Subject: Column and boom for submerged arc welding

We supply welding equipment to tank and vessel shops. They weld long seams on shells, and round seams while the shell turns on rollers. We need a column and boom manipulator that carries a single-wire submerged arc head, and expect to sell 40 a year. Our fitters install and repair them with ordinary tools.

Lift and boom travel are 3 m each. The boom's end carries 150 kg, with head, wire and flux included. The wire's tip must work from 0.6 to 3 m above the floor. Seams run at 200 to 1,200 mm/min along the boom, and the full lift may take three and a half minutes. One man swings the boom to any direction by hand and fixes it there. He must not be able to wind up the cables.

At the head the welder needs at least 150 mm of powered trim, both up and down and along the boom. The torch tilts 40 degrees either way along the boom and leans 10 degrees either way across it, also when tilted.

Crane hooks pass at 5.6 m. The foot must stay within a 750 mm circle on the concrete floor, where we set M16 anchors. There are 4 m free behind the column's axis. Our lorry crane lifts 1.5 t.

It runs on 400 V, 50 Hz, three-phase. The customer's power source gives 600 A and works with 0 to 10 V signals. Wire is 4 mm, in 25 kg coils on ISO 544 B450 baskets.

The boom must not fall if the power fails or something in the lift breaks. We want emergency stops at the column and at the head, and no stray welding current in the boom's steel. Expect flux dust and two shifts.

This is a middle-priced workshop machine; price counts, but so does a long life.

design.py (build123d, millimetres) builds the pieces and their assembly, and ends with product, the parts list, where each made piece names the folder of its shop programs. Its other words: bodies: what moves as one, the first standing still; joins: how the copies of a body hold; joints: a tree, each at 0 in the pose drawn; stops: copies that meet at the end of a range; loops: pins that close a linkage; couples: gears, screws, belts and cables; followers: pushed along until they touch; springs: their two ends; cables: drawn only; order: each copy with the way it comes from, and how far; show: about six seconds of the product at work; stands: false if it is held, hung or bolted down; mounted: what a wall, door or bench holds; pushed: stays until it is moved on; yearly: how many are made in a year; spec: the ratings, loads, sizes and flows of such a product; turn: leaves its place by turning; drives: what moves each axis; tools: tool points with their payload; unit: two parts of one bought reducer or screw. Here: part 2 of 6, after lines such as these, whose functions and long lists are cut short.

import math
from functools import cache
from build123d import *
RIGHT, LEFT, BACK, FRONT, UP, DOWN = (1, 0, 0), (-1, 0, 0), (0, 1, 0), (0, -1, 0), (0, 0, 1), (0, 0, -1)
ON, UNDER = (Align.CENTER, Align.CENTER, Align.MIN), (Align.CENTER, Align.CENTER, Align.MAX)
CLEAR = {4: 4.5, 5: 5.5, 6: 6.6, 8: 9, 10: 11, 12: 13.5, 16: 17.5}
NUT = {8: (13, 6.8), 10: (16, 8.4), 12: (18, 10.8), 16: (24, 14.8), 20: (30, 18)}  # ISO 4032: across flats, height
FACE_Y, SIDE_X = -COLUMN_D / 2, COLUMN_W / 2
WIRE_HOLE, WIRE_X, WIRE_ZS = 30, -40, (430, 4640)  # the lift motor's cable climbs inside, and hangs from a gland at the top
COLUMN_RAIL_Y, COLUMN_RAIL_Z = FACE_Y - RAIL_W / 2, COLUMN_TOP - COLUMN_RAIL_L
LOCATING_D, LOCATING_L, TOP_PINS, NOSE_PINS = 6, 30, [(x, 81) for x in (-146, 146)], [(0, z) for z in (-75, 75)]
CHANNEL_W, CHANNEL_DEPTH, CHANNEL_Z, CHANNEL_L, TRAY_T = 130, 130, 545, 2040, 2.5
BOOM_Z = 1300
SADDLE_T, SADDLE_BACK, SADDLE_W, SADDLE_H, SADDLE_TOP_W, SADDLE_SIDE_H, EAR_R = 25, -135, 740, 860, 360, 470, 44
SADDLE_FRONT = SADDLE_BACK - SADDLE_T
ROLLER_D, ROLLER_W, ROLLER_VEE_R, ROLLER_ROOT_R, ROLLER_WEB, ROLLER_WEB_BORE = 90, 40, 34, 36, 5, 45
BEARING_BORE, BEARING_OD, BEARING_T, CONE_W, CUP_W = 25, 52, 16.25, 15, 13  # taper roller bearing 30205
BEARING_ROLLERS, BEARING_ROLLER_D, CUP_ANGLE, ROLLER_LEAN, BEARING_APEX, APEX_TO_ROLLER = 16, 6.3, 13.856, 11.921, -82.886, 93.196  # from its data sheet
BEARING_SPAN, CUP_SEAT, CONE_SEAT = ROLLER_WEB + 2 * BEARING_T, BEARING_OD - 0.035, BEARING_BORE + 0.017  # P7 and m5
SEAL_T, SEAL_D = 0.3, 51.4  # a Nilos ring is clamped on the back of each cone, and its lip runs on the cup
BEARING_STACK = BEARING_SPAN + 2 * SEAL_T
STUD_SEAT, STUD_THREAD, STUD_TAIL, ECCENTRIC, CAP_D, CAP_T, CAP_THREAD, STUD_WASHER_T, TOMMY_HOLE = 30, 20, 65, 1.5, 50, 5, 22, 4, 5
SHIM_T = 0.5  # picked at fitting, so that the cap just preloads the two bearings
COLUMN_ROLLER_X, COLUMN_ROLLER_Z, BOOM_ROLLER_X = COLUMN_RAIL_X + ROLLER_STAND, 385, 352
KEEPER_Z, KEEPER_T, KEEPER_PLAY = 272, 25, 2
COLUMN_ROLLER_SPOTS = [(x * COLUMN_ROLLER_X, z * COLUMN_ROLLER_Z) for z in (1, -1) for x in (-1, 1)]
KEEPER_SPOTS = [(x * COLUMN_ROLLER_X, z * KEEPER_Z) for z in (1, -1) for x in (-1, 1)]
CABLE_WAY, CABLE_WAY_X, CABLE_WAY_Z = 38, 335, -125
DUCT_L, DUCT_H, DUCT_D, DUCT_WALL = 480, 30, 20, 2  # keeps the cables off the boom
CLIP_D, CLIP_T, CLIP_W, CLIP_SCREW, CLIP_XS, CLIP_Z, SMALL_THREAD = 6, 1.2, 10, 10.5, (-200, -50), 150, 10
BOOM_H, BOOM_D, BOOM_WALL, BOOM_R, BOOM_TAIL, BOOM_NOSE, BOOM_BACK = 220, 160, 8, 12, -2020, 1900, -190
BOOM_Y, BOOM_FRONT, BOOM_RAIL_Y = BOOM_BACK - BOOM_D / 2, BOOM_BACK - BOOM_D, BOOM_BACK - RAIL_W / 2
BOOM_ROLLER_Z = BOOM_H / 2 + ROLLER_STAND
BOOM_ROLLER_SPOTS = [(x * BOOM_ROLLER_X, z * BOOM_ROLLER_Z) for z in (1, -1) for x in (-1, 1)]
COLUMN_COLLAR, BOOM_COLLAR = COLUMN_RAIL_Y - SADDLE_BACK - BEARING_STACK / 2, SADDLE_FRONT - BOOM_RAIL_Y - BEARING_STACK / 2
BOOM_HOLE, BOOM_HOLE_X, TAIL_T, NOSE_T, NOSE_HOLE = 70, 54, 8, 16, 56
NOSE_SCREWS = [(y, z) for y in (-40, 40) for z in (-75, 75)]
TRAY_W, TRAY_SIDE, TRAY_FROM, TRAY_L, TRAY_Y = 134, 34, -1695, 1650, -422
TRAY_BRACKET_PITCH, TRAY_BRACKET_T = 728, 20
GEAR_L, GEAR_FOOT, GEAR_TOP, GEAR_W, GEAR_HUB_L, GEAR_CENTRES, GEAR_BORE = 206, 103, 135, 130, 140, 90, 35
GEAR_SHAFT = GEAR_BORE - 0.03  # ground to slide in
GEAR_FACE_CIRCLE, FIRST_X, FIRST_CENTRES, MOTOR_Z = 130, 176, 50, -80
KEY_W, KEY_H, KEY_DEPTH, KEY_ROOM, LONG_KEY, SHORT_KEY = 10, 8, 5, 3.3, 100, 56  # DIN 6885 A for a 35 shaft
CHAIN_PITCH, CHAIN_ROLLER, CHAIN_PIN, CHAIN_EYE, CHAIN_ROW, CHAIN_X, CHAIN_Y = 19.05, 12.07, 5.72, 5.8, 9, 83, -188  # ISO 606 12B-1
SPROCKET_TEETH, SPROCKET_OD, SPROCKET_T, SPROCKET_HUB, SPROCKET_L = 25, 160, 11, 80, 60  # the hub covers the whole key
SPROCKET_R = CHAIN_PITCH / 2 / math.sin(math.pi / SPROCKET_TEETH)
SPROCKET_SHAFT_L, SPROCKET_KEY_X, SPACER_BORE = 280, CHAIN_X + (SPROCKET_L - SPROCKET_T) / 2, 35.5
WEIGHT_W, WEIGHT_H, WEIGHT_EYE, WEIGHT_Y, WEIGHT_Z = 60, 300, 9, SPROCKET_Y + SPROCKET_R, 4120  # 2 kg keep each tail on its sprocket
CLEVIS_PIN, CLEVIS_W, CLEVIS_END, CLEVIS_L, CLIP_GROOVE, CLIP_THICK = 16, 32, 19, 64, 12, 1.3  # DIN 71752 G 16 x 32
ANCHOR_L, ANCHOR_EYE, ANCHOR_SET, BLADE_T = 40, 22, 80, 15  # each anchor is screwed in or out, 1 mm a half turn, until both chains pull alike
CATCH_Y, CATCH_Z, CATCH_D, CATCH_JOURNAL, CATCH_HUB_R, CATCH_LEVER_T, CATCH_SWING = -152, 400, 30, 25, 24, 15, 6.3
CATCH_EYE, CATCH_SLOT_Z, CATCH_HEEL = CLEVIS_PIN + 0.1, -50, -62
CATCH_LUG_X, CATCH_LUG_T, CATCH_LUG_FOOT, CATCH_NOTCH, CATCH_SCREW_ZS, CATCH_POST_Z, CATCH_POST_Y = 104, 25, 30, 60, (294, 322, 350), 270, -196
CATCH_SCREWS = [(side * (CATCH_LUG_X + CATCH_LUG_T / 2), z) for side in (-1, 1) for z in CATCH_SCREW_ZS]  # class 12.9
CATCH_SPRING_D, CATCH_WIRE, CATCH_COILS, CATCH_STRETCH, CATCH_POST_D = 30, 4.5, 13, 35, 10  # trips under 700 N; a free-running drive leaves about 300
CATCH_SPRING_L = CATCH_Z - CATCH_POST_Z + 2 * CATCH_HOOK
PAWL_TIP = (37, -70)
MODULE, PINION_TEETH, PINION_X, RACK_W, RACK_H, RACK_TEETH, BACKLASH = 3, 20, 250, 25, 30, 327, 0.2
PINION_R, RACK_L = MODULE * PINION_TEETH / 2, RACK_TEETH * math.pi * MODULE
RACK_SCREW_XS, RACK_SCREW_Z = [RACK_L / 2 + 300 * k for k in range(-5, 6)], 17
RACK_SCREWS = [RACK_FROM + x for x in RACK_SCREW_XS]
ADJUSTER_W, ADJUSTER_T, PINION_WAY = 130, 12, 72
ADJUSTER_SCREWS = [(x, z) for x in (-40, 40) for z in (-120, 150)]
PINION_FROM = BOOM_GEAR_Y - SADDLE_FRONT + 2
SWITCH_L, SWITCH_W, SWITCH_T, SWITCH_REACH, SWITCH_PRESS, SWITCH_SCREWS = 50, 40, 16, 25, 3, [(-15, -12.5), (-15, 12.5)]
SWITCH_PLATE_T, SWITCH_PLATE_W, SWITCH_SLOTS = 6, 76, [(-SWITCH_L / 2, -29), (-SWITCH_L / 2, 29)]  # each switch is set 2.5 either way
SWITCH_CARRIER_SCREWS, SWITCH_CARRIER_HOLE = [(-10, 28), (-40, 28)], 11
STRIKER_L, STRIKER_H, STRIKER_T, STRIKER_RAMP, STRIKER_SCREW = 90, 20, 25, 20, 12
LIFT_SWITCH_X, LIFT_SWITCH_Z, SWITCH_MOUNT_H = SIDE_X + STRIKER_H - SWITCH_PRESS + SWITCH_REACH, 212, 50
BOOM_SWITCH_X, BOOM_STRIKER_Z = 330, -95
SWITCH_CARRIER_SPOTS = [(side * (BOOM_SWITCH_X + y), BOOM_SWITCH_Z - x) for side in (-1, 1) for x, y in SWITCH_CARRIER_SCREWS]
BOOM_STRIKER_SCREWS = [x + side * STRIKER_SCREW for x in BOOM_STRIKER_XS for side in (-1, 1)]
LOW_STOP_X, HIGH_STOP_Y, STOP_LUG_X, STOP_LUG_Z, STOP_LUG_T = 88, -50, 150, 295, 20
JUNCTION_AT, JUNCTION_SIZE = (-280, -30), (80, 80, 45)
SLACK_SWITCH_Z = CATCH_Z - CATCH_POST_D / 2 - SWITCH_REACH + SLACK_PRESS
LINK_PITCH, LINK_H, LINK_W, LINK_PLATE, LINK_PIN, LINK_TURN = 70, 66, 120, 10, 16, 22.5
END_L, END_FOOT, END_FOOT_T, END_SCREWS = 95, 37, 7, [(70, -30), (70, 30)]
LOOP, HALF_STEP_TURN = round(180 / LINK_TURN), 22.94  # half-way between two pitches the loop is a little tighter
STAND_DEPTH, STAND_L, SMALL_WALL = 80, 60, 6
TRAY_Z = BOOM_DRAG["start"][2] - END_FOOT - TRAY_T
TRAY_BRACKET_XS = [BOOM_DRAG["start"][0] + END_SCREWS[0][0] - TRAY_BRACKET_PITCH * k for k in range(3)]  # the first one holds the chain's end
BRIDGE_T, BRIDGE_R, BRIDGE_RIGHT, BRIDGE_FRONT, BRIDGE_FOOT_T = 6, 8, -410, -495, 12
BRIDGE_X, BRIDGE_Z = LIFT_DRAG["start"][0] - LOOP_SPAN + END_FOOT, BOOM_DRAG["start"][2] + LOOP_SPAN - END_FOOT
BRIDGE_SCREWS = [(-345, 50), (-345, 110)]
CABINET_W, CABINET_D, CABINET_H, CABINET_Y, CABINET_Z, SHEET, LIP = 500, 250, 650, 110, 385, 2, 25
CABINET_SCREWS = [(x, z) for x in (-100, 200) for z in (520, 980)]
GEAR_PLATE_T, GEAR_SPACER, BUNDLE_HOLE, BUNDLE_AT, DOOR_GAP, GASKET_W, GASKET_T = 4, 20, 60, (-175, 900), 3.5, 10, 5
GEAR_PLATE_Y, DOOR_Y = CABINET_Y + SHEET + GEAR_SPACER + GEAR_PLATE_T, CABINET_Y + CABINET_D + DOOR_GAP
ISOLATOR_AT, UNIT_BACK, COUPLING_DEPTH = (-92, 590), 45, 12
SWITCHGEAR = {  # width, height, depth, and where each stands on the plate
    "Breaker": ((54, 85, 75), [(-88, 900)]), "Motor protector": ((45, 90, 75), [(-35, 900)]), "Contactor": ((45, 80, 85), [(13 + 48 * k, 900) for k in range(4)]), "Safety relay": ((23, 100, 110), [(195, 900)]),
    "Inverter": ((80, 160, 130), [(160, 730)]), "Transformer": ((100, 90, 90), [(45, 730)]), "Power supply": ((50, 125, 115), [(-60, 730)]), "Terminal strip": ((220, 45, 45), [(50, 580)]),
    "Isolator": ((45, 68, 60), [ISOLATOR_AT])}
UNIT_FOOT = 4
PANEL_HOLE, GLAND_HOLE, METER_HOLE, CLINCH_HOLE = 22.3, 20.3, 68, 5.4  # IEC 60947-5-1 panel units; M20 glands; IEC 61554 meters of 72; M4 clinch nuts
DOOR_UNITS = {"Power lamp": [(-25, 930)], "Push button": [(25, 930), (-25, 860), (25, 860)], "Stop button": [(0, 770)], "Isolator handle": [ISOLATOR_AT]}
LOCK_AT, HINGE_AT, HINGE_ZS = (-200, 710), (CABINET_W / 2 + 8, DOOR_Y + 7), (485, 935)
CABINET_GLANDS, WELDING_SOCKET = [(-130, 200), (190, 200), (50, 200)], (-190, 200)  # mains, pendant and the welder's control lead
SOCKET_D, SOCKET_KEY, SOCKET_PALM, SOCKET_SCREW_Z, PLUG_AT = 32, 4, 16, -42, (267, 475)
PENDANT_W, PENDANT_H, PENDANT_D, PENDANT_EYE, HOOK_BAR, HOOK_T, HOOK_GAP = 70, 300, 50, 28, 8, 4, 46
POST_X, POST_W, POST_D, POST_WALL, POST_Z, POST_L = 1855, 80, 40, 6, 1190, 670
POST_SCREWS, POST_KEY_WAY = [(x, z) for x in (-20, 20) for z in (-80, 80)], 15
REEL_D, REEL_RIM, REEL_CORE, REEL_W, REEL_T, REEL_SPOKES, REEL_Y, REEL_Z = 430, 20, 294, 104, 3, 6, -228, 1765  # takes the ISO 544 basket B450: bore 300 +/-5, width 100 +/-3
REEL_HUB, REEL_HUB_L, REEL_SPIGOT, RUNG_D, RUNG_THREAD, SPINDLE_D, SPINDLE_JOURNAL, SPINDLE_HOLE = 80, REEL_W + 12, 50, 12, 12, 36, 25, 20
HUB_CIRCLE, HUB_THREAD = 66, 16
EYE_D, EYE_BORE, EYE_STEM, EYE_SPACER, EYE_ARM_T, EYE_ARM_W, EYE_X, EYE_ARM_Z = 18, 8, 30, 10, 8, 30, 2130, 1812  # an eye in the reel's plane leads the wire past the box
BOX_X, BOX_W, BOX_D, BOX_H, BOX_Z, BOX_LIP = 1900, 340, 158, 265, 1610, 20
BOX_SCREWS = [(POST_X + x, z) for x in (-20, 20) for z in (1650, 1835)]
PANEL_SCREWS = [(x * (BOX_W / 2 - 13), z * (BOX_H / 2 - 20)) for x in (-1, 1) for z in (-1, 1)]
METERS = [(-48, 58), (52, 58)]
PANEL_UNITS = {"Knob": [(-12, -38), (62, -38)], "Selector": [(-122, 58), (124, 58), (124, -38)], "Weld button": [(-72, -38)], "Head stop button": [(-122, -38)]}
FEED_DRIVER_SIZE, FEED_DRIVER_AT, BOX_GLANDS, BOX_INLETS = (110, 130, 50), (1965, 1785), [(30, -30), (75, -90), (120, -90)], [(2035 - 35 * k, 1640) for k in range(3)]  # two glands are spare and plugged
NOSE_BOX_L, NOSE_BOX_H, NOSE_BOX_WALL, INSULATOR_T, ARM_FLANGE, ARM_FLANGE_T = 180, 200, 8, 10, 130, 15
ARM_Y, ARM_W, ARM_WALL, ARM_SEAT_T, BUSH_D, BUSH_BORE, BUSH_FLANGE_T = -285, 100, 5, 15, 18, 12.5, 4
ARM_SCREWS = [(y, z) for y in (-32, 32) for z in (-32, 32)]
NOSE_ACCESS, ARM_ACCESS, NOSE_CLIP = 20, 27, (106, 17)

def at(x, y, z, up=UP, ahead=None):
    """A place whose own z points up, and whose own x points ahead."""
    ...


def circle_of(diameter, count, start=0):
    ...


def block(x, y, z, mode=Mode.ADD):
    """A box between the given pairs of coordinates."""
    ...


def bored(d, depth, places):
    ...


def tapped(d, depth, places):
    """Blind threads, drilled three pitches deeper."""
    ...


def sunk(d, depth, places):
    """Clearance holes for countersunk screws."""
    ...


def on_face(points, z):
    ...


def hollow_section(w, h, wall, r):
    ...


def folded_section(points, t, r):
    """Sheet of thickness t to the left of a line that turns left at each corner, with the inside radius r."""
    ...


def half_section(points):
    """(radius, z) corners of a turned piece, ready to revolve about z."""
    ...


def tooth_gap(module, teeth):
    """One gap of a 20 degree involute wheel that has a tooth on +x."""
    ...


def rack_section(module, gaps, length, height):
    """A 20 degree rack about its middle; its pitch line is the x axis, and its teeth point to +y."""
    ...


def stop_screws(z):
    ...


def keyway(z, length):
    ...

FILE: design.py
def make_sprocket_spacer():
    with BuildPart() as spacer:
        Cylinder(25, CHAIN_X - SPROCKET_T / 2 - GEAR_HUB_L / 2, align=ON)
        Hole(SPACER_BORE / 2)
    return spacer.part


def sprocket_gap():
    """The seat of one roller, about the roller's centre."""
    with BuildSketch() as gap:
        Circle(0.505 * CHAIN_ROLLER)
        Polygon((-2.4, -5.5), (9.6, -10.5), (9.6, 10.5), (-2.4, 5.5), align=None)
    return gap.sketch


@cache
def make_sprocket():
    with BuildPart() as sprocket:
        with BuildSketch():
            Circle(SPROCKET_OD / 2)
            with PolarLocations(SPROCKET_R, SPROCKET_TEETH):
                add(sprocket_gap(), mode=Mode.SUBTRACT)
        extrude(amount=SPROCKET_T / 2, both=True)
        with Locations((0, 0, -SPROCKET_T / 2)):
            Cylinder(SPROCKET_HUB / 2, SPROCKET_L, align=ON)
        Hole(GEAR_BORE / 2)
        block((0, GEAR_BORE / 2 + KEY_ROOM), (-KEY_W / 2, KEY_W / 2), (-SPROCKET_T, SPROCKET_L), Mode.SUBTRACT)
        bored(8, SPROCKET_HUB / 2, [at(SPROCKET_HUB / 2, 0, SPROCKET_L / 2, RIGHT)])
    return sprocket.part


@cache
def make_tail_weight():
    """Hangs by the eye at its origin."""
    half = WEIGHT_W / 2
    with BuildPart() as weight:
        with BuildSketch():
            Polygon((-half, -WEIGHT_H), (half, -WEIGHT_H), (half, -half), (10, WEIGHT_EYE), (-10, WEIGHT_EYE), (-half, -half), align=None)
            fillet(vertices(), 6)
        extrude(amount=BLADE_T / 2, both=True)
        Hole(CHAIN_EYE / 2)
    return weight.part


@cache
def make_clevis():
    """Its pin lies along x, through the origin."""
    half = CLEVIS_W / 2
    with BuildPart() as clevis:
        block((-half, half), (-half, half), (-CLEVIS_END, CLEVIS_W + 10))
        chamfer(clevis.edges().filter_by(Axis.X).group_by(Axis.Z)[0], 8)
        Cylinder(13, CLEVIS_L, align=ON)
        block((-half / 2, half / 2), (-half, half), (-CLEVIS_END, CLEVIS_W), Mode.SUBTRACT)
        bored(CLEVIS_PIN + 0.02, CLEVIS_W, [at(half, 0, 0, RIGHT)])
        bored(16, CLEVIS_L - CLEVIS_W, [(0, 0, CLEVIS_L)])
    return clevis.part


@cache
def make_clevis_pin():
    """Its head lies on z = 0."""
    r, groove = CLEVIS_PIN / 2 - 0.02, -CLEVIS_W - 0.2
    with BuildPart() as pin:
        revolve(half_section([(0, 3), (10, 3), (10, 0), (r, 0), (r, groove), (CLIP_GROOVE / 2, groove), (CLIP_GROOVE / 2, groove - CLIP_THICK - 0.05), (r, groove - CLIP_THICK - 0.05),
                              (r, groove - 3), (r - 1, groove - 4), (0, groove - 4)]), Axis.Z)
    return pin.part


@cache
def make_e_clip():
    with BuildPart() as clip:
        add(make_washer(CLIP_GROOVE, 23, CLIP_THICK))
        block((-5, 5), (0, 12), (0, CLIP_THICK), Mode.SUBTRACT)
    return clip.part


@cache
def make_chain_anchor():
    with BuildPart() as anchor:
        Cylinder(8, ANCHOR_L, align=UNDER)
        block((-BLADE_T / 2, BLADE_T / 2), (-10, 10), (0, ANCHOR_EYE + WEIGHT_EYE))
        bored(CHAIN_EYE, BLADE_T, [at(BLADE_T / 2, 0, ANCHOR_EYE, RIGHT)])
    return anchor.part


@cache
def make_chain_end_link():
    """An outer link, with the next inner link on its upper pin."""
    with BuildPart() as link:
        for side in (-1, 1):
            for low, x, t in ((0, 7.9, 1.8), (CHAIN_PITCH, 5.84, 2.06)):
                with BuildSketch(Plane.YZ.offset(side * x)):
                    with Locations((0, low + CHAIN_PITCH / 2)):
                        SlotCenterToCenter(CHAIN_PITCH, 16, rotation=90)
                extrude(amount=side * t)
        with Locations(*[at(0, 0, k * CHAIN_PITCH, RIGHT) for k in (0, 1)]):
            Cylinder(CHAIN_PIN / 2, 22.7)
        with Locations(*[at(0, 0, k * CHAIN_PITCH, RIGHT) for k in (1, 2)]):
            Cylinder(CHAIN_ROLLER / 2, 11.68)
    return link.part


# ---- Saddle

def make_saddle_plate():
    with BuildPart() as plate:
        with BuildSketch():
            w, h, top, side = SADDLE_W / 2, SADDLE_H / 2, SADDLE_TOP_W / 2, SADDLE_SIDE_H / 2
            Polygon((-top, -h), (top, -h), (w, -side), (w, side), (top, h), (-top, h), (-w, side), (-w, -side), align=None)
            fillet(vertices().filter_by(lambda v: abs(v.Y) > side + 1), 40)
            with GridLocations(2 * BOOM_ROLLER_X, 2 * BOOM_ROLLER_Z, 2, 2):
                Circle(EAR_R)
            with Locations((0, h)):
                Rectangle(2 * (CATCH_LUG_X + CATCH_LUG_T + 1), 2 * CATCH_NOTCH, mode=Mode.SUBTRACT)
            with Locations((-CHAIN_X, h), (CHAIN_X, h)):  # the legs of pawl and lever slant down and out to the saddle's back through these
                Rectangle(CATCH_LEVER_T + 3, 2 * (h - CATCH_Z - CATCH_SLOT_Z), mode=Mode.SUBTRACT)
            with Locations((PINION_X, 0)):
                Circle(PINION_WAY / 2, mode=Mode.SUBTRACT)
            with Locations((-CABLE_WAY_X, CABLE_WAY_Z), (CABLE_WAY_X, CABLE_WAY_Z)):
                Circle(CABLE_WAY / 2, mode=Mode.SUBTRACT)
        extrude(amount=SADDLE_T)
        bored(STUD_SEAT, SADDLE_T, on_face([(x, z + ECCENTRIC) for x, z in COLUMN_ROLLER_SPOTS] + [(x - ECCENTRIC, z) for x, z in BOOM_ROLLER_SPOTS], SADDLE_T))
        bored(CLEAR[16], SADDLE_T, on_face(KEEPER_SPOTS, SADDLE_T))
        bored(12, SADDLE_T, on_face(CATCH_SCREWS, SADDLE_T))
        bored(10, SADDLE_T, on_face(BRIDGE_SCREWS + [(PINION_X + x, z) for x, z in ADJUSTER_SCREWS], SADDLE_T))
        bored(CATCH_POST_D, SADDLE_T, [(0, CATCH_POST_Z, SADDLE_T)])
        bored(SWITCH_CARRIER_HOLE, SADDLE_T, on_face(SWITCH_CARRIER_SPOTS, SADDLE_T))
        small = [(JUNCTION_AT[0] + x, JUNCTION_AT[1] + y) for x, y in unit_screws(JUNCTION_SIZE)] + [(y, SLACK_SWITCH_Z + x) for x, y in SWITCH_SCREWS] + [(x, CLIP_Z - CLIP_SCREW) for x in CLIP_XS]
        tapped(4, SMALL_THREAD, [at(x, y, 0, DOWN) for x, y in small])
    return plate.part


def make_cable_duct():
    with BuildPart() as duct:
        extrude(hollow_section(DUCT_D, DUCT_H, DUCT_WALL, 2 * DUCT_WALL), DUCT_L / 2, both=True)
    return duct.part


@cache
def make_duct_bush():
    with BuildPart() as bush:
        extrude(hollow_section(DUCT_D, DUCT_H, DUCT_WALL + 1, 2 * DUCT_WALL), 2)
        extrude(hollow_section(DUCT_D - 2 * DUCT_WALL, DUCT_H - 2 * DUCT_WALL, 1, DUCT_WALL), -10)
    return bush.part


@cache
def make_cable_clip():
    """The cable runs along y, over the origin."""
    with BuildPart() as clip:
        with BuildSketch(Plane.XZ):
            with Locations((0, CLIP_D / 2 + CLIP_T)):
                Circle(CLIP_D / 2 + CLIP_T)
            Rectangle(CLIP_SCREW + CLIP_W / 2, 2 * CLIP_T, align=Align.MIN)
            with Locations((0, CLIP_D / 2 + CLIP_T)):
                Circle(CLIP_D / 2, mode=Mode.SUBTRACT)
        extrude(amount=CLIP_W / 2, both=True)
        bored(4.4, 2 * CLIP_T, [(CLIP_SCREW, 0, 2 * CLIP_T)])
    return clip.part


@cache
def make_roller():
    """Its groove is induction hardened and ground before the bearing seats are finished."""
    r, w, web = ROLLER_D / 2, ROLLER_W / 2, ROLLER_WEB / 2
    half = [(ROLLER_ROOT_R, ROLLER_ROOT_R - ROLLER_VEE_R), (r, r - ROLLER_VEE_R), (r, w - 1), (r - 1, w), (CUP_SEAT / 2 + 1, w), (CUP_SEAT / 2, w - 1), (CUP_SEAT / 2, web), (ROLLER_WEB_BORE / 2, web)]
    with BuildPart() as roller:
        revolve(half_section(half + [(x, -z) for x, z in half[::-1]]), Axis.Z)
    return roller.part


@cache
def make_bearing_cup():
    slope = math.tan(math.radians(CUP_ANGLE))
    with BuildPart() as cup:
        Cylinder(BEARING_OD / 2, CUP_W, align=ON)
        fillet(cup.edges().filter_by(GeomType.CIRCLE).sort_by(Axis.Z)[0], 1)
        Cone(0.04 - BEARING_APEX * slope, 0.04 + (CUP_W - BEARING_APEX) * slope, CUP_W, align=ON, mode=Mode.SUBTRACT)
    return cup.part


@cache
def make_bearing_cone():
    """Inner ring, rollers and cage."""
    taper = math.radians(CUP_ANGLE - ROLLER_LEAN)
    slope, length, rib = math.tan(math.radians(ROLLER_LEAN) - taper), 0.68 * CONE_W, 0.12 * BEARING_ROLLER_D
    low, high = BEARING_T - 0.87 * CONE_W, BEARING_T - 0.19 * CONE_W
    r_low, r_high = (low - BEARING_APEX) * slope + 0.05, (high - BEARING_APEX) * slope + 0.05
    cage, flare = (BEARING_BORE + BEARING_OD) / 4 + 0.2 * BEARING_ROLLER_D, 0.41 * CONE_W * math.tan(math.radians(ROLLER_LEAN))
    with BuildPart() as cone:
        with Locations((0, 0, (low + high) / 2)):
            Cone(cage - flare, cage + flare, 0.82 * CONE_W)
            Cone(cage - flare - rib, cage + flare - rib, 0.82 * CONE_W, mode=Mode.SUBTRACT)
        with Locations(*[Rot(0, 0, 360 * k / BEARING_ROLLERS) * Pos(0, 0, BEARING_APEX) * Rot(0, ROLLER_LEAN, 0) * Pos(0, 0, APEX_TO_ROLLER) for k in range(BEARING_ROLLERS)]):
            Cone((APEX_TO_ROLLER - length / 2) * math.tan(taper), (APEX_TO_ROLLER + length / 2) * math.tan(taper), length)
        bore, front, back = BEARING_BORE / 2, BEARING_T - CONE_W, r_high + 0.35 * BEARING_ROLLER_D
        revolve(half_section([(bore, front), (r_low + rib, front), (r_low + rib, low), (r_low, low), (r_high, high), (back, high), (back, BEARING_T), (bore, BEARING_T)]), Axis.Z)
        fillet(cone.edges().filter_by(GeomType.CIRCLE).group_by(Axis.Z)[-1].sort_by(SortBy.RADIUS)[0], 1)
    return cone.part


@cache
def make_bearing_seal():
    """In the bearing's own coordinates."""
    r, bore, lip = SEAL_D / 2, BEARING_BORE / 2 + 0.05, CUP_W + 0.03
    with BuildPart() as seal:
        revolve(half_section([(bore, BEARING_T), (r - SEAL_T, BEARING_T), (r - SEAL_T, lip), (r, lip), (r, BEARING_T + SEAL_T), (bore, BEARING_T + SEAL_T)]), Axis.Z)
    return seal.part


def stud_tail_outline():
    """Seat and thread of a roller stud, from its collar to its end."""
    seat, thread, step = STUD_SEAT / 2 - 0.02, STUD_THREAD / 2, 1 - SADDLE_T
    return [(seat, 0), (seat, step + 1), (seat - 1, step), (thread, step), (thread, 2 - STUD_TAIL), (thread - 2, -STUD_TAIL)]


def stud_journal_outline(collar):
    """Collar and journal of a roller stud; the journal is short of its two bearings by the shim."""
    r, end = CONE_SEAT / 2, collar + BEARING_STACK - SHIM_T
    return [(CAP_D / 2, 0), (CAP_D / 2, collar), (r, collar), (r, end - 1), (r - 1, end)]


def make_stud(collar):
    with BuildPart() as stud:
        end = stud_journal_outline(collar)[-1][1]
        revolve(half_section([(0, 0), *stud_journal_outline(collar), (0, end)]), Axis.Z)
        revolve(Pos(ECCENTRIC, 0) * half_section([(0, 0), *stud_tail_outline(), (0, -STUD_TAIL)]), Axis((ECCENTRIC, 0, 0), UP))
        tapped(10, CAP_THREAD, [(0, 0, end)])
        with Locations(at(ECCENTRIC, 0, 6 - STUD_TAIL, BACK)):  # a tommy bar turns the eccentric
            Hole(TOMMY_HOLE / 2)
    return stud.part


@cache
def make_column_stud():
    return make_stud(COLUMN_COLLAR)


@cache
def make_boom_stud():
    return make_stud(BOOM_COLLAR)


@cache
def make_end_cap():
    with BuildPart() as cap:
        Cylinder(CAP_D / 2, CAP_T, align=ON)
        Hole(CLEAR[10] / 2)
    return cap.part


def make_keeper():
    """Hooks behind a rail if a roller fails; its origin lies under its screw, on the saddle's back, and the rail is toward -x."""
    apex, middle = KEEPER_PLAY * math.sqrt(2) - ROLLER_VEE_R, COLUMN_RAIL_Y - SADDLE_BACK
    with BuildPart() as keeper:
        with BuildSketch():
            Polygon((apex - 12, 0), (20, 0), (20, 45), (apex - 12, 45), (apex - 12, middle + 12), (apex, middle), (apex - 12, middle - 12), align=None)
        extrude(amount=KEEPER_T / 2, both=True)
        tapped(16, 28, [at(0, 0, 0, FRONT)])
    return keeper.part


def make_switch_mount():
    with BuildPart() as mount:
        extrude(hollow_section(SWITCH_L, SWITCH_MOUNT_H, SMALL_WALL, 2 * SMALL_WALL), SWITCH_PLATE_W / 2, both=True)
        bored(6, SMALL_WALL, [at(0, SWITCH_MOUNT_H / 2, z, BACK) for _, z in SWITCH_SLOTS])
    return mount.part


def make_switch_plate():
    """Under a lift switch."""
    with BuildPart() as plate:
        with BuildSketch():
            with Locations((-SWITCH_L / 2, 0)):
                RectangleRounded(SWITCH_L, SWITCH_PLATE_W, 3)
            with Locations(*SWITCH_SLOTS):
                SlotOverall(12, 7, mode=Mode.SUBTRACT)
        extrude(amount=SWITCH_PLATE_T)
        bored(4, SWITCH_PLATE_T, on_face(SWITCH_SCREWS, SWITCH_PLATE_T))
    return plate.part


def make_switch_carrier():
    """Under a boom switch; it is set from the saddle's back, and slides out sideways behind the boom."""
    with BuildPart() as carrier:
        block((-SWITCH_L, 0), (-SWITCH_W / 2, SWITCH_PLATE_W / 2), (-SWITCH_PLATE_T / 2, SWITCH_PLATE_T / 2))
        fillet(carrier.edges().filter_by(Axis.Z), 3)
        bored(4, SWITCH_PLATE_T, on_face(SWITCH_SCREWS, SWITCH_PLATE_T / 2))
        bored(6, SWITCH_PLATE_T, on_face(SWITCH_CARRIER_SCREWS, SWITCH_PLATE_T / 2))
    return carrier.part


def make_stop_lug():
    with BuildPart() as lug:
        block((0, 45), (0, HIGH_STOP_Y - SADDLE_BACK + 20), (0, STOP_LUG_T))
    return lug.part


@cache
def make_limit_switch():
    """Its plunger points along +x."""
    with BuildPart() as switch:
        block((-SWITCH_L, 0), (-SWITCH_W / 2, SWITCH_W / 2), (0, SWITCH_T))
        fillet(switch.edges().filter_by(Axis.Z), 3)
        with Locations(at(0, 0, SWITCH_T / 2, RIGHT)):
            Cylinder(7, 6, align=ON)
        bored(10.1, 20, [at(6, 0, SWITCH_T / 2, RIGHT)])
        bored(CLEAR[4], SWITCH_T, on_face(SWITCH_SCREWS, SWITCH_T))
    return switch.part


@cache
def make_switch_plunger():
    with BuildPart() as plunger:
        with Locations(at(-8, 0, SWITCH_T / 2, RIGHT)):
            Cylinder(5, SWITCH_REACH + 2, align=ON)
        with Locations((SWITCH_REACH - 6, 0, SWITCH_T / 2)):
            Cylinder(6, 5)
    return plunger.part


def catch_journal_outline():
    r, shoulder, end = CATCH_JOURNAL / 2 - 0.05, CATCH_LUG_X - 0.5, CATCH_LUG_X + CATCH_LUG_T
    return [(r - 1, end), (r, end - 1), (r, shoulder), (CATCH_D / 2, shoulder)]


def make_catch_shaft():
    half = [(0, CATCH_LUG_X + CATCH_LUG_T), *catch_journal_outline()]
    with BuildPart() as shaft:
        revolve(half_section(half + [(r, -z) for r, z in half[::-1]]), Axis.Z)
        with Locations(at(0, 0, 0, RIGHT)):
            Hole(CATCH_POST_D / 2)  # the spring's post
    return shaft.part


def make_catch_lever(toe=()):
    """The chain pulls its eye up until its heel lies on the saddle's back. The leg slants from the hub through the saddle, then runs down behind it."""
    heel, eye = SADDLE_BACK - CATCH_Y, CHAIN_Y - CATCH_Y
    with BuildPart() as lever:
        with BuildSketch():
            Circle(CATCH_HUB_R)
            with Locations((eye, 0)):
                Circle(CLEVIS_PIN)
            Polygon((eye, -CLEVIS_PIN), (0, -20), (0, 20), (eye, CLEVIS_PIN), align=None)
            Polygon((heel, 0), (0, -20), (heel, CATCH_SLOT_Z + 2), (heel, CATCH_HEEL), *toe, (heel + 15, -55), (heel + 17, -20), (CATCH_HUB_R - 1, 0), align=None)
            Circle(CATCH_D / 2 + 0.1, mode=Mode.SUBTRACT)
        extrude(amount=CATCH_LEVER_T / 2, both=True)
        with Locations((eye, 0)):
            Hole(CATCH_EYE / 2)
    return lever.part


def make_pawl():
    return make_catch_lever([(PAWL_TIP[0] - 12, PAWL_TIP[1]), PAWL_TIP])


def make_catch_lug():
    face, floor, back = SADDLE_FRONT - CATCH_Y, SADDLE_H / 2 - CATCH_NOTCH - CATCH_Z, SADDLE_BACK + 1 - CATCH_Y  # its back clears the column roller
    toe = CATCH_SCREW_ZS[0] - 14 - CATCH_Z
    with BuildPart() as lug:
        with BuildSketch():
            Polygon((face - CATCH_LUG_FOOT, toe), (face, toe), (face, floor + 2), (back, floor + 2), (back, 22), (face - CATCH_LUG_FOOT, 22), align=None)
            fillet(vertices().group_by(Axis.Y)[-1], 14)
        extrude(amount=CATCH_LUG_T / 2, both=True)
        Hole(CATCH_JOURNAL / 2)
        bored(CLEAR[12], CATCH_LUG_FOOT, [at(face - CATCH_LUG_FOOT, z - CATCH_Z, 0, LEFT) for z in CATCH_SCREW_ZS])
    return lug.part


def make_catch_spring():
    """Its two eyes hang on the posts."""
    eye = (CATCH_SPRING_D - CATCH_WIRE) / 2
    coils = CATCH_SPRING_L - 4 * eye
    with BuildPart() as spring:
        with Locations(at(0, 0, eye, FRONT), at(0, 0, CATCH_SPRING_L - eye, FRONT)):
            Torus(eye, CATCH_WIRE / 2)
        with Locations((0, 0, CATCH_SPRING_L / 2)):
            Box(2 * CATCH_SPRING_D, CATCH_SPRING_D, CATCH_SPRING_L, mode=Mode.INTERSECT)  # the eyes end at the wire's centre
        with Locations((0, 0, CATCH_SPRING_L / 2)):
            Cylinder(CATCH_SPRING_D / 2, coils)
            Cylinder(CATCH_SPRING_D / 2 - CATCH_WIRE, coils - 2 * CATCH_WIRE, mode=Mode.SUBTRACT)
    return spring.part


def make_adjuster_plate():
    with BuildPart() as plate:
        with BuildSketch():
            with Locations((0, 15)):
                RectangleRounded(ADJUSTER_W, 308, 8)
            Circle(PINION_WAY / 2, mode=Mode.SUBTRACT)
            with Locations(*ADJUSTER_SCREWS):  # slots set the mesh
                SlotOverall(16, 12, rotation=90, mode=Mode.SUBTRACT)
        extrude(amount=ADJUSTER_T)
        sunk(10, ADJUSTER_T, on_face(circle_of(GEAR_FACE_CIRCLE, 4, 45), ADJUSTER_T))
    return plate.part


def pinion_outline():
    r, tip, hub, end = GEAR_SHAFT / 2, PINION_R + MODULE, GEAR_HUB_L / 2, PINION_FROM + RACK_W
    return [(r - 1, 1 - hub), (r, 2 - hub), (r, hub), (22, hub), (22, PINION_FROM), (tip, PINION_FROM), (tip, end - 1), (tip - 1, end)]


def make_boom_pinion():
    outline = pinion_outline()
    with BuildPart() as pinion:
        revolve(half_section([(0, outline[0][1]), *outline, (0, outline[-1][1])]), Axis.Z)
        with BuildSketch(Plane.XY.offset(PINION_FROM)):
            with PolarLocations(0, PINION_TEETH):
                add(tooth_gap(MODULE, PINION_TEETH))
        extrude(amount=RACK_W, mode=Mode.SUBTRACT)
        keyway(0, LONG_KEY)
        tapped(10, CAP_THREAD, [at(0, 0, outline[0][1], DOWN)])
    return pinion.part


def make_bridge():
    """Carries the saddle's end of both drag chains; its origin lies on its top face, over the upright chain's end."""
    width, half = BRIDGE_RIGHT - BRIDGE_X, LINK_W / 2
    edge = BRIDGE_T + BRIDGE_R + 6
    with BuildPart() as bridge:
        extrude(Plane.YZ.offset(edge) * folded_section([(BRIDGE_FRONT, 60), (BRIDGE_FRONT, -BRIDGE_T), (half, -BRIDGE_T)], BRIDGE_T, BRIDGE_R), width - edge, dir=RIGHT)
        extrude(Plane.XZ * folded_section([(edge, 0), (0, 0), (0, -70)], BRIDGE_T, BRIDGE_R), half, both=True)
        bored(6, BRIDGE_T, [Pos(-BRIDGE_X, 0, -BRIDGE_Z) * end * screw for end in (LIFT_DRAG_END, BOOM_DRAG_END) for screw in end_screws(1, -END_FOOT)])
    return bridge.part


def make_bridge_foot():
    top = BRIDGE_Z - BRIDGE_T - BOOM_Z
    with BuildPart() as foot:
        with BuildSketch():
            Polygon((-400, 28), (-322, 28), (-322, 132), (-400, 132), (BRIDGE_RIGHT + 8, top), (BRIDGE_RIGHT - 50, top), (BRIDGE_RIGHT - 50, 90), align=None)
        extrude(amount=BRIDGE_FOOT_T)
        bored(CLEAR[10], BRIDGE_FOOT_T, on_face(BRIDGE_SCREWS, BRIDGE_FOOT_T))
    return foot.part


# ---- Drag chains

def link_side(way):
    """Half-thickness cheeks round the pin at the origin: outer ones with holes run to +x (1), inner ones with pins to -x (-1)."""
    middle = LINK_W / 2 - LINK_PLATE / 2
    with BuildPart() as cheeks:
        for side in (-1, 1):
            with BuildSketch(Plane.XZ.offset(side * (middle + way * 0.15))):
                Circle(LINK_H / 2)
                with Locations((way * 24, 0)):
                    Rectangle(48, LINK_H)
                with Locations((way * LINK_PITCH, 0)):
                    Circle(LINK_H / 2 + 0.5, mode=Mode.SUBTRACT)
                if way > 0:
                    Circle(LINK_PIN / 2 + 0.15, mode=Mode.SUBTRACT)
            extrude(amount=side * way * (LINK_PLATE / 2 - 0.15))
            if way < 0:
                with Locations(at(0, side * middle, 0, BACK)):
                    Cylinder(LINK_PIN / 2, LINK_PLATE - 1)
    return cheeks.part


@cache
def make_drag_link():
    with BuildPart() as link:
        add(link_side(1))
        with Locations((LINK_PITCH, 0)):
            add(link_side(-1))
        with Locations(*[(LINK_PITCH / 2, 0, side * (LINK_H / 2 - 4)) for side in (-1, 1)]):
            Box(16, LINK_W, 8)
    return link.part


def end_screws(way, z):
    return [at(way * x, y, way * z, (0, 0, way)) for x, y in END_SCREWS]


def make_drag_end(way):
    """The end bracket with holes (1) or with pins (-1); its foot lies toward -z times that sign."""
    span, foot = sorted((way * 35, way * END_L)), sorted((-way * END_FOOT, -way * (END_FOOT - END_FOOT_T)))
    with BuildPart() as end:
        add(link_side(way))
        for y in (-LINK_W / 2, LINK_W / 2 - LINK_PLATE):
            with BuildSketch(Plane.XZ.offset(-y)):
                Polygon(*[(way * x, way * z) for x, z in ((35, -LINK_H / 2), (END_L, -LINK_H / 2), (END_L, -10), (48, LINK_H / 2), (35, LINK_H / 2))], align=None)
            extrude(amount=-LINK_PLATE)
        block(span, (-LINK_W / 2, LINK_W / 2), foot)
        bored(CLEAR[6], END_FOOT_T, end_screws(way, END_FOOT_T - END_FOOT))
    return end.part


def link_turn(index, before):
    """How far the hinge ahead of a link is bent when so many links lie before the loop."""
    share = max(0, min(1, index - before + 1, before + LOOP - index))
    if before % 1:
        return {0: 0, 0.5: 90 - (LOOP - 1) * HALF_STEP_TURN / 2, 1: HALF_STEP_TURN}[share]
    return LINK_TURN * share


def link_places(start, before, after, heading):
    """Each link's place, and last that of the far end bracket."""
    places, pin = [], Vector(start)
    for index in range(before + LOOP + after):
        heading += link_turn(index, before)
        places.append(Location(pin, (0, heading, 0)))
        pin += Vector(LINK_PITCH, 0, 0).rotate(Axis.Y, heading)
    return places


# ---- Boom

def make_boom():
    """Its origin lies on its axis, level with the column's."""
    with BuildPart() as boom:
        extrude(Plane.YZ.offset(BOOM_TAIL) * hollow_section(BOOM_D, BOOM_H, BOOM_WALL, BOOM_R), BOOM_NOSE - BOOM_TAIL, dir=RIGHT)
        bored(BOOM_HOLE, BOOM_WALL, [at(BOOM_HOLE_X, -BOOM_D / 2, 0, FRONT)])
        bored(8, BOOM_WALL, [at(POST_X + x, -BOOM_D / 2, z, FRONT) for x, z in POST_SCREWS])
        bored(8, BOOM_WALL, [at(x, BOOM_D / 2, PINION_R + RACK_SCREW_Z, BACK) for x in RACK_SCREWS])  # the rack is the jig for these, so that its sunk screws seat over 3 m
        bored(8, BOOM_WALL, [Pos(0, -BOOM_Y, -BOOM_Z) * stop * screw for stop in BOOM_STOPS for screw in stop_screws(0)])
        bored(6, BOOM_WALL, [at(x, BOOM_D / 2, BOOM_STRIKER_Z + STRIKER_H / 2, BACK) for x in BOOM_STRIKER_SCREWS])
    return boom.part


def make_tail_plate():
    with BuildPart() as plate:
        with BuildSketch():
            RectangleRounded(BOOM_D, BOOM_H, BOOM_R)
        extrude(amount=TAIL_T)
    return plate.part

def make_nose_plate():
    with BuildPart() as plate:
        with BuildSketch():
            RectangleRounded(BOOM_D, BOOM_H, BOOM_R)
            with Locations((ARM_Y - BOOM_Y, 0)):
                Circle(NOSE_HOLE / 2, mode=Mode.SUBTRACT)
        extrude(amount=NOSE_T)
        bored(12, NOSE_T, on_face(NOSE_SCREWS, NOSE_T))
        bored(LOCATING_D, NOSE_T, on_face(NOSE_PINS, NOSE_T))
    return plate.part


def make_boom_rack():
    """Its pitch line is the x axis, and its teeth point to +y."""
    with BuildPart() as rack:
        extrude(Pos(RACK_L / 2, 0) * rack_section(MODULE, RACK_TEETH, RACK_L, RACK_H), RACK_W, dir=UP)
        sunk(8, RACK_W, [(x, -RACK_SCREW_Z, RACK_W) for x in RACK_SCREW_XS])
    return rack.part


def make_tray_bracket():
    """Its origin lies under the tray's middle."""
    boom, seat = BOOM_FRONT - TRAY_Y, BOOM_Z - BOOM_H / 2 - TRAY_Z
    with BuildPart() as bracket:
        with BuildSketch():
            Polygon((-TRAY_W / 2, -22), (boom + 20, -22), (boom + 95, 0), (boom + 95, seat), (boom, seat), (boom, 0), (-TRAY_W / 2, 0), align=None)
        extrude(amount=TRAY_BRACKET_T / 2, both=True)
        bored(6, 22, [at(y, 0, 0, BACK) for _, y in END_SCREWS])
    return bracket.part


def make_boom_tray():
    half = TRAY_W / 2
    with BuildPart() as tray:
        extrude(Plane.YZ * folded_section([(-half, TRAY_SIDE), (-half, 0), (half, 0), (half, TRAY_SIDE)], TRAY_T, TRAY_T), TRAY_L, dir=RIGHT)
        bored(CLEAR[6], TRAY_T, [(x - TRAY_FROM, y, TRAY_T) for x in TRAY_BRACKET_XS for _, y in END_SCREWS])
    return tray.part


def make_grommet(hole, wall, ways=(), blind=False):
    """Open, blind, or closed round the given cables."""
    r = hole / 2
    inside = 0 if ways or blind else r - 3
    with BuildPart() as grommet:
        revolve(half_section([(inside, -wall - 2), (r + 1.5, -wall - 2), (r + 1.5, -wall), (r, -wall), (r, 0), (r + 3, 0), (r + 3, 2), (inside, 2)]), Axis.Z)
        for x, y, d in ways:
            bored(d, wall + 4, [(x, y, 2)])
    return grommet.part


# ---- Cabinet and control box: a folded shell that opens toward +y, with welded lids

def shell_outline(w, d, lip):
    return [(lip - w / 2, d), (-w / 2, d), (-w / 2, 0), (w / 2, 0), (w / 2, d), (w / 2 - lip, d)]


def make_lid(w, d, glands=()):
    with BuildPart() as lid:
        with BuildSketch():
            with Locations((0, d / 2)):
                RectangleRounded(w, d, 2 * SHEET)
        extrude(amount=SHEET)
        if glands:
            bored(GLAND_HOLE, SHEET, on_face(glands, SHEET))
    return lid.part


def make_cabinet_shell():
    with BuildPart() as shell:
        extrude(folded_section(shell_outline(CABINET_W, CABINET_D, LIP), SHEET, SHEET), CABINET_H)
        for d, spots in ((CLEAR[8], CABINET_SCREWS), (BUNDLE_HOLE, [BUNDLE_AT]), (WIRE_HOLE, [(WIRE_X, WIRE_ZS[0])])):
            bored(d, SHEET, [at(x, 0, z - CABINET_Z, FRONT) for x, z in spots])
        bored(GLAND_HOLE, SHEET, [Pos(0, -CABINET_Y, -CABINET_Z) * PLUG])
    return shell.part


def make_cabinet_roof():
    return make_lid(CABINET_W, CABINET_D)


def make_cabinet_floor():
    x, y = WELDING_SOCKET[0], WELDING_SOCKET[1] - CABINET_Y
    with BuildPart() as floor:
        add(make_lid(CABINET_W, CABINET_D, [(x, y - CABINET_Y) for x, y in CABINET_GLANDS]))
        with BuildSketch():  # keyed cut-out of the twist-lock welding socket
            with Locations((x, y)):
                Circle(SOCKET_D / 2 + 0.2)
                Rectangle(SOCKET_D / 2 + 2.4, SOCKET_KEY + 0.4, align=(Align.MIN, Align.CENTER))
        extrude(amount=SHEET, mode=Mode.SUBTRACT)
    return floor.part


def make_cabinet_door():
    with BuildPart() as door:
        with BuildSketch():
            RectangleRounded(CABINET_W, CABINET_H, 4)
        extrude(amount=SHEET)
        bored(PANEL_HOLE, SHEET, [(x, z - CABINET_Z - CABINET_H / 2, SHEET) for x, z in sum(DOOR_UNITS.values(), [LOCK_AT])])
    return door.part


def make_cabinet_lip():
    with BuildPart() as lip:
        Box(CABINET_W - 2 * LIP, LIP, SHEET, align=ON)
    return lip.part


def make_door_gasket():
    with BuildPart() as gasket:
        extrude(hollow_section(CABINET_W - 16, CABINET_H - 16, GASKET_W, GASKET_W + 2), GASKET_T)
    return gasket.part


def make_earth_stud():
    with BuildPart() as stud:
        Cylinder(6, 4, align=ON)
        with BuildSketch():
            RegularPolygon(5, 6, major_radius=False)
        extrude(amount=14)
        Cylinder(3, 20, align=ON)
    return stud.part


def make_cabinet_bar():
    left, right = CABINET_SCREWS[0][0], CABINET_SCREWS[-1][0]
    with BuildPart() as bar:
        block((left - 20, right + 20), (-20, 20), (0, CABINET_Y + FACE_Y))
        with Locations((left, 0), (right, 0)):
            Hole(4)
    return bar.part


@cache
def make_standoff():
    with BuildPart() as standoff:
        with BuildSketch():
            RegularPolygon(NUT[8][0] / 2, 6, major_radius=False)
        extrude(amount=GEAR_SPACER)
        Cylinder(4, 10, align=UNDER)
        bored(8, 14, [(0, 0, GEAR_SPACER)])
    return standoff.part


def unit_screws(size):
    """The two M4 screws in the feet of a piece of switchgear."""
    return [(0, -size[1] / 2 - 6), (0, size[1] / 2 + 6)]


def make_gear_plate():
    (left, low), (right, high) = CABINET_SCREWS[0], CABINET_SCREWS[-1]
    with BuildPart() as plate:
        with BuildSketch():
            with Locations(((left + right) / 2, (low + high) / 2)):
                RectangleRounded(right - left + 40, high - low + 40, 4)
        extrude(amount=GEAR_PLATE_T)
        bored(CLEAR[8], GEAR_PLATE_T, on_face(CABINET_SCREWS, GEAR_PLATE_T))
        bored(4, GEAR_PLATE_T, on_face(SWITCHGEAR_SCREWS, GEAR_PLATE_T))
    return plate.part


@cache
def make_switchgear(size):
    """A bought unit on two screw feet, with a row of terminals on a step at each end."""
    w, h, d = size
    with BuildPart() as unit:
        Box(w, h, 0.65 * d, align=ON)
        Box(w, 0.6 * h, d, align=ON)
        Box(min(w, 30), h + 24, UNIT_FOOT, align=ON)
        bored(CLEAR[4], UNIT_FOOT, on_face(unit_screws(size), UNIT_FOOT))
        with Locations((0, 0, 0.65 * d)):
            with GridLocations(14, 0.8 * h, min(int(w / 14), 8), 2):
                Cylinder(3, 4, align=UNDER, mode=Mode.SUBTRACT)
    return unit.part


def make_isolator():
    """Its shaft reaches the coupling behind the door's handle, which holds the door shut while it is on."""
    end = DOOR_Y - UNIT_BACK + COUPLING_DEPTH - GEAR_PLATE_Y
    with BuildPart() as isolator:
        add(make_switchgear(SWITCHGEAR["Isolator"][0]))
        Box(6, 6, end, align=ON)
        with Locations(at(0, 0, end - 4, BACK)):
            Cylinder(1.5, 20)
    return isolator.part


def make_isolator_coupling():
    with BuildPart() as coupling:
        add(make_contact_block())
        bored(14, COUPLING_DEPTH + 4, [at(0, 0, -UNIT_BACK, DOWN)])
        block((-3, 3), (-12, 12), (-UNIT_BACK, COUPLING_DEPTH + 4 - UNIT_BACK), Mode.SUBTRACT)
    return coupling.part


@cache
def make_panel_unit(kind):
    """The front of a 22 mm panel unit, whose barrel goes through the sheet."""
    with BuildPart() as unit:
        Cylinder(11, 16, align=UNDER)
        if kind == "isolator":
            Box(72, 72, 12, align=ON)
        else:
            Cylinder({"knob": 26, "stop": 20}.get(kind, 15), 4, align=ON)
        if kind in ("button", "lamp", "knob", "stop"):
            with Locations((0, 0, 4)):
                Cylinder({"knob": 19, "stop": 20}.get(kind, 12), {"knob": 20, "stop": 24}.get(kind, 9), align=ON)
            fillet(unit.edges().group_by(Axis.Z)[-1], 3)
        if kind in ("selector", "isolator"):
            Box(*{"selector": (28, 8, 24), "isolator": (64, 14, 34)}[kind], align=ON)
    return unit.part


def make_meter():
    half = METER_HOLE / 2 - 0.3
    with BuildPart() as meter:
        Box(72, 72, 12, align=ON)
        block((-29, 29), (-12, 29), (9, 12), Mode.SUBTRACT)
        Box(2 * half, 2 * half, 47, align=UNDER)
        for side in (-1, 1):  # its spring clips
            block(sorted((side * (half - 4), side * half)), (-8, 8), (-30, 0), Mode.SUBTRACT)
            with BuildSketch(Plane.XZ):
                Polygon(*[(side * x, z) for x, z in ((half - 1.5, -30), (half, -30), (half, -10), (half + 0.9, -SHEET), (half - 1.5, -SHEET))][::side], align=None)
            extrude(amount=6, both=True)
    return meter.part


@cache
def make_clinch_nut():
    with BuildPart() as nut:
        Cylinder(3.95, 2, align=ON)
        Cylinder(CLINCH_HOLE / 2, 0.9, align=UNDER)
        Hole(2)
    return nut.part


@cache
def make_contact_block():
    """Screws onto the barrel of a panel unit, behind the sheet."""
    with BuildPart() as contacts:
        Cylinder(15, UNIT_BACK, align=UNDER)
        bored(22, 16, [(0, 0, 0)])
    return contacts.part


@cache
def make_gland():
    with BuildPart() as gland:
        with BuildSketch():
            RegularPolygon(12, 6, major_radius=False)
        extrude(amount=18)
        Cylinder(11, 26, align=ON)
        Cylinder(10, 10, align=UNDER)
        Hole(7.5)
    return gland.part


def make_welding_socket():
    """A key stops it turning in the sheet, and the cable's lug is bolted to its palm."""
    with BuildPart() as plug:
        Cylinder(24, 25, align=ON)
        Cylinder(SOCKET_D / 2, 14, align=UNDER)
        block((0, SOCKET_D / 2 + 2), (-SOCKET_KEY / 2, SOCKET_KEY / 2), (0.2 - SHEET, 0))
        block((-SOCKET_PALM / 2, SOCKET_PALM / 2), (-13, 13), (SOCKET_SCREW_Z - 16, 0))
        bored(CLEAR[10], SOCKET_PALM, [at(SOCKET_PALM / 2, 0, SOCKET_SCREW_Z, RIGHT)])
        bored(15, 22, [(0, 0, 25)])
    return plug.part


@cache
def make_thin_nut(d, across, height=5):
    with BuildPart() as nut:
        with BuildSketch():
            RegularPolygon(across / 2, 6, major_radius=False)
        extrude(amount=height)
        Hole(d / 2)
    return nut.part


def make_hinge_leaf():
    """The cabinet's half, below the origin, with the pin."""
    with BuildPart() as leaf:
        Cylinder(6, 30, align=UNDER)
        block((-8, -4), (-30, -2), (-30, 0))
        Cylinder(3.5, 22, align=ON)
    return leaf.part


def make_hinge_door_leaf():
    with BuildPart() as leaf:
        Cylinder(6, 30, align=ON)
        block((-30, -2), (SHEET - 7, -1), (0, 30))
        bored(7.1, 23, [at(0, 0, 0, DOWN)])
    return leaf.part


def make_lock_body():
    with BuildPart() as body:
        Cylinder(14, 5, align=ON)
        Cylinder(11, 12, align=UNDER)
        Hole(6.05)
    return body.part


def make_lock_knob():
    with BuildPart() as knob:
        with Locations((0, 0, 5)):
            Cylinder(6, 18, align=UNDER)
            Cylinder(12, 4, align=ON)
            Box(50, 8, 20, align=ON)
        block((-4, 4), (-4, 4), (-15.5, -13))
        bored(5, 12, [at(0, 0, -15.5, DOWN)])
    return knob.part


def make_lock_tongue():
    """Cranked, so that it turns in behind the cabinet's lip."""
    lip = -2 * SHEET - DOOR_GAP
    with BuildPart() as tongue:
        block((-8, 22), (-9, 9), (-16, -13))
        block((19, 22), (-9, 9), (-16, lip))
        block((19, 40), (-9, 9), (lip - 3, lip))
        block((-4.05, 4.05), (-4.05, 4.05), (-16, -13), Mode.SUBTRACT)
    return tongue.part


def make_pendant():
    with BuildPart() as pendant:
        Box(PENDANT_W, PENDANT_H, PENDANT_D, align=ON)
        fillet(pendant.edges().filter_by(Axis.Z), 12)
        with BuildSketch(Plane.XY.offset(PENDANT_D / 2)):  # hanging eye
            with Locations((0, (PENDANT_H + PENDANT_EYE) / 2)):
                RectangleRounded(32, PENDANT_EYE + 16, 8)
                RectangleRounded(16, PENDANT_EYE, 3, mode=Mode.SUBTRACT)
        extrude(amount=HOOK_BAR / 2, both=True)
        with Locations((0, -70, PENDANT_D)):
            with GridLocations(30, 36, 2, 4):
                Cylinder(10, 5, align=ON)
        with Locations((0, 22, PENDANT_D)):  # the boom's speed, and its readout
            Cylinder(14, 16, align=ON)
        block((-24, 24), (52, 78), (PENDANT_D - 2, PENDANT_D), Mode.SUBTRACT)
        with Locations((0, 115, PENDANT_D)):
            Cylinder(18, 18, align=ON)
    return pendant.part


def make_pendant_hook():
    """Its origin lies on the cabinet's side, on top of the bar that the pendant's eye hangs on."""
    with BuildPart() as hook:
        with BuildSketch():
            Polygon((0, -HOOK_BAR), (HOOK_GAP + HOOK_BAR, -HOOK_BAR), (HOOK_GAP + HOOK_BAR, HOOK_BAR), (HOOK_GAP, HOOK_BAR), (HOOK_GAP, 0), (0, 0), align=None)
        extrude(amount=HOOK_T / 2, both=True)
    return hook.part


def box_spot(x, z):
    """A point of the control box's back wall, which faces the post."""
    return at(BOX_X - x, 0, z - BOX_Z, FRONT)


def make_box_shell():
    with BuildPart() as shell:
        extrude(folded_section(shell_outline(BOX_W, BOX_D, BOX_LIP), SHEET, SHEET), BOX_H)
        bored(CLEAR[6], SHEET, [box_spot(x, z) for x, z in BOX_SCREWS])
        bored(CLINCH_HOLE, SHEET, [box_spot(FEED_DRIVER_AT[0] + x, FEED_DRIVER_AT[1] + z) for x, z in unit_screws(FEED_DRIVER_SIZE)])
        bored(GLAND_HOLE, SHEET, [box_spot(x, z) for x, z in BOX_INLETS])
        bored(CLINCH_HOLE, SHEET, [at(x, BOX_D, BOX_H / 2 + z, BACK) for x, z in PANEL_SCREWS])
        with BuildSketch(Plane.YZ):  # vents
            with Locations((BOX_D / 2, 0.7 * BOX_H)):
                with GridLocations(1, 18, 1, 4):
                    SlotOverall(80, 5)
        extrude(amount=BOX_W, both=True, mode=Mode.SUBTRACT)
    return shell.part


def make_box_roof():
    return make_lid(BOX_W, BOX_D)


def make_box_floor():
    return make_lid(BOX_W, BOX_D, [(-x, -y) for x, y in BOX_GLANDS])


def make_box_panel():
    with BuildPart() as panel:
        with BuildSketch():
            RectangleRounded(BOX_W, BOX_H, 6)
            with Locations(*METERS):
                RectangleRounded(METER_HOLE, METER_HOLE, 0.5, mode=Mode.SUBTRACT)
        extrude(amount=SHEET)
        bored(CLEAR[4], SHEET, on_face(PANEL_SCREWS, SHEET))
        bored(PANEL_HOLE, SHEET, on_face(sum(PANEL_UNITS.values(), []), SHEET))
    return panel.part


# ---- Post and reel

def make_post():
    with BuildPart() as post:
        extrude(hollow_section(POST_W, POST_D, POST_WALL, 2 * POST_WALL), POST_L)
        for d, depth in ((CLEAR[8], POST_D), (POST_KEY_WAY, POST_WALL)):  # the screws go in through the front wall and clamp the back one
            bored(d, depth, [at(x, -POST_D / 2, BOOM_Z + z - POST_Z, FRONT) for x, z in POST_SCREWS])
        bored(6, POST_WALL, [at(x - POST_X, -POST_D / 2, z - POST_Z, FRONT) for x, z in BOX_SCREWS])
        bored(SPINDLE_HOLE, POST_D, [at(0, -POST_D / 2, REEL_Z - POST_Z, FRONT)])
    return post.part


def spindle_outline():
    """From the spigot that goes through the post to the thread for the brake nut."""
    collar = REEL_Y - BOOM_FRONT - REEL_HUB_L / 2
    end, r = collar + REEL_HUB_L - 1, SPINDLE_JOURNAL / 2 - 0.1
    spigot = SPINDLE_HOLE / 2 - 0.1
    return [(spigot - 1, 2 - POST_D), (spigot, 3 - POST_D), (spigot, 0), (SPINDLE_D / 2, 0), (SPINDLE_D / 2, collar), (r, collar), (r, end), (8, end), (8, end + 26.5), (6.5, end + 28)]


def make_spindle():
    outline = spindle_outline()
    with BuildPart() as spindle:
        revolve(half_section([(0, outline[0][1]), *outline, (0, outline[-1][1])]), Axis.Z)
    return spindle.part


def reel_spigot_outline():
    r, end = REEL_SPIGOT / 2 - 0.1, REEL_HUB_L / 2
    return [(r - 1, end), (r, end - 1), (r, REEL_W / 2), (REEL_HUB / 2, REEL_W / 2)]


def make_reel_hub():
    half = [(SPINDLE_JOURNAL / 2, REEL_HUB_L / 2), *reel_spigot_outline()]
    with BuildPart() as hub:  # keeps the live wire off the boom
        revolve(half_section(half + [(r, -z) for r, z in half[::-1]]), Axis.Z)
        tapped(6, HUB_THREAD, [at(x, y, -REEL_W / 2, DOWN) for x, y in HUB_SPOTS])
    return hub.part


def make_reel_flange():
    with BuildPart() as flange:
        with BuildSketch():
            Circle(REEL_D / 2)
            Circle(REEL_D / 2 - REEL_RIM, mode=Mode.SUBTRACT)
            Circle(REEL_CORE / 2 + 4)
            Circle(REEL_CORE / 2 - RUNG_D - 4, mode=Mode.SUBTRACT)
            Circle(REEL_HUB / 2 + 10)
            with PolarLocations(REEL_D / 4, REEL_SPOKES, 15):
                Rectangle(REEL_D / 2 - REEL_RIM, REEL_RIM)
            Circle(REEL_SPIGOT / 2, mode=Mode.SUBTRACT)
        extrude(amount=REEL_T)
        bored(CLEAR[6], REEL_T, on_face(RUNG_SPOTS + HUB_SPOTS, REEL_T))
    return flange.part


@cache
def make_reel_rung():
    """Plug-welded to the inner flange; three hand screws hold the outer flange, which comes off for a new coil."""
    with BuildPart() as rung:
        Cylinder(RUNG_D / 2, REEL_W)
        tapped(6, RUNG_THREAD, [at(0, 0, REEL_W / 2)])
    return rung.part


def make_eye_arm():
    """Its origin lies in the middle of the post's back."""
    x, y, half = EYE_X - POST_X, REEL_Y - BOOM_FRONT, EYE_ARM_W / 2
    with BuildPart() as arm:
        with BuildSketch():
            Polygon((-25, 0), (x + half, 0), (x + half, y + half), (x - half, y + half), (x - half, EYE_ARM_W), (-25, EYE_ARM_W), align=None)
            fillet(vertices().filter_by(lambda v: v.X > 0), 10)
        extrude(amount=EYE_ARM_T)
        bored(CLEAR[8], EYE_ARM_T, [(x, y, EYE_ARM_T)])
    return arm.part


@cache
def make_wire_eye():
    """The wire runs along x."""
    with BuildPart() as eye:
        Cylinder(4, EYE_STEM, align=UNDER)
        Cylinder(7, 4, align=ON)
        with Locations(at(0, 0, EYE_D / 2 + 0.1, RIGHT)):
            Torus((EYE_D + EYE_BORE) / 4, (EYE_D - EYE_BORE) / 4)
    return eye.part


# ---- Nose box, arm and slides

def make_nose_box():
    """An upright length of tube; its origin lies on the nose plate's face, on the boom's axis."""
    side = ARM_Y - BOOM_Y
    with BuildPart() as box:
        extrude(Pos(NOSE_BOX_L / 2, 0) * hollow_section(NOSE_BOX_L, BOOM_D, NOSE_BOX_WALL, 2 * NOSE_BOX_WALL), NOSE_BOX_H / 2, both=True)
        for x, way, nose, arm in ((0, LEFT, CLEAR[12], ARM_ACCESS), (NOSE_BOX_L, RIGHT, NOSE_ACCESS, BUSH_D)):  # each wall's screws go in straight through the other wall, the arm's first
            bored(nose, NOSE_BOX_WALL, [at(x, y, z, way) for y, z in NOSE_SCREWS])
            bored(arm, NOSE_BOX_WALL, [at(x, side + y, z, way) for y, z in ARM_SCREWS])
            bored(NOSE_HOLE, NOSE_BOX_WALL, [at(x, side, 0, way)])
        bored(CLEAR[LOCATING_D], NOSE_BOX_WALL, [at(0, y, z, LEFT) for y, z in NOSE_PINS])
        bored(4, NOSE_BOX_WALL, [at(NOSE_CLIP[0] + CLIP_SCREW, -BOOM_D / 2, NOSE_CLIP[1], FRONT)])
    return box.part


def make_arm_flange(t=ARM_FLANGE_T, holes=12):
    with BuildPart() as flange:
        with BuildSketch():
            RectangleRounded(ARM_FLANGE - 10, ARM_FLANGE - 10, 8)
            Circle(NOSE_HOLE / 2, mode=Mode.SUBTRACT)
        extrude(amount=t)
        bored(holes, t, on_face(ARM_SCREWS, t))
    return flange.part


def make_insulator():
    return make_arm_flange(INSULATOR_T, BUSH_D)


def bush_outline(hole, length, flange, t):
    r = hole / 2 - 0.1
    return [(r - 0.5, -length), (r, 0.5 - length), (r, 0), (flange / 2, 0), (flange / 2, t)]
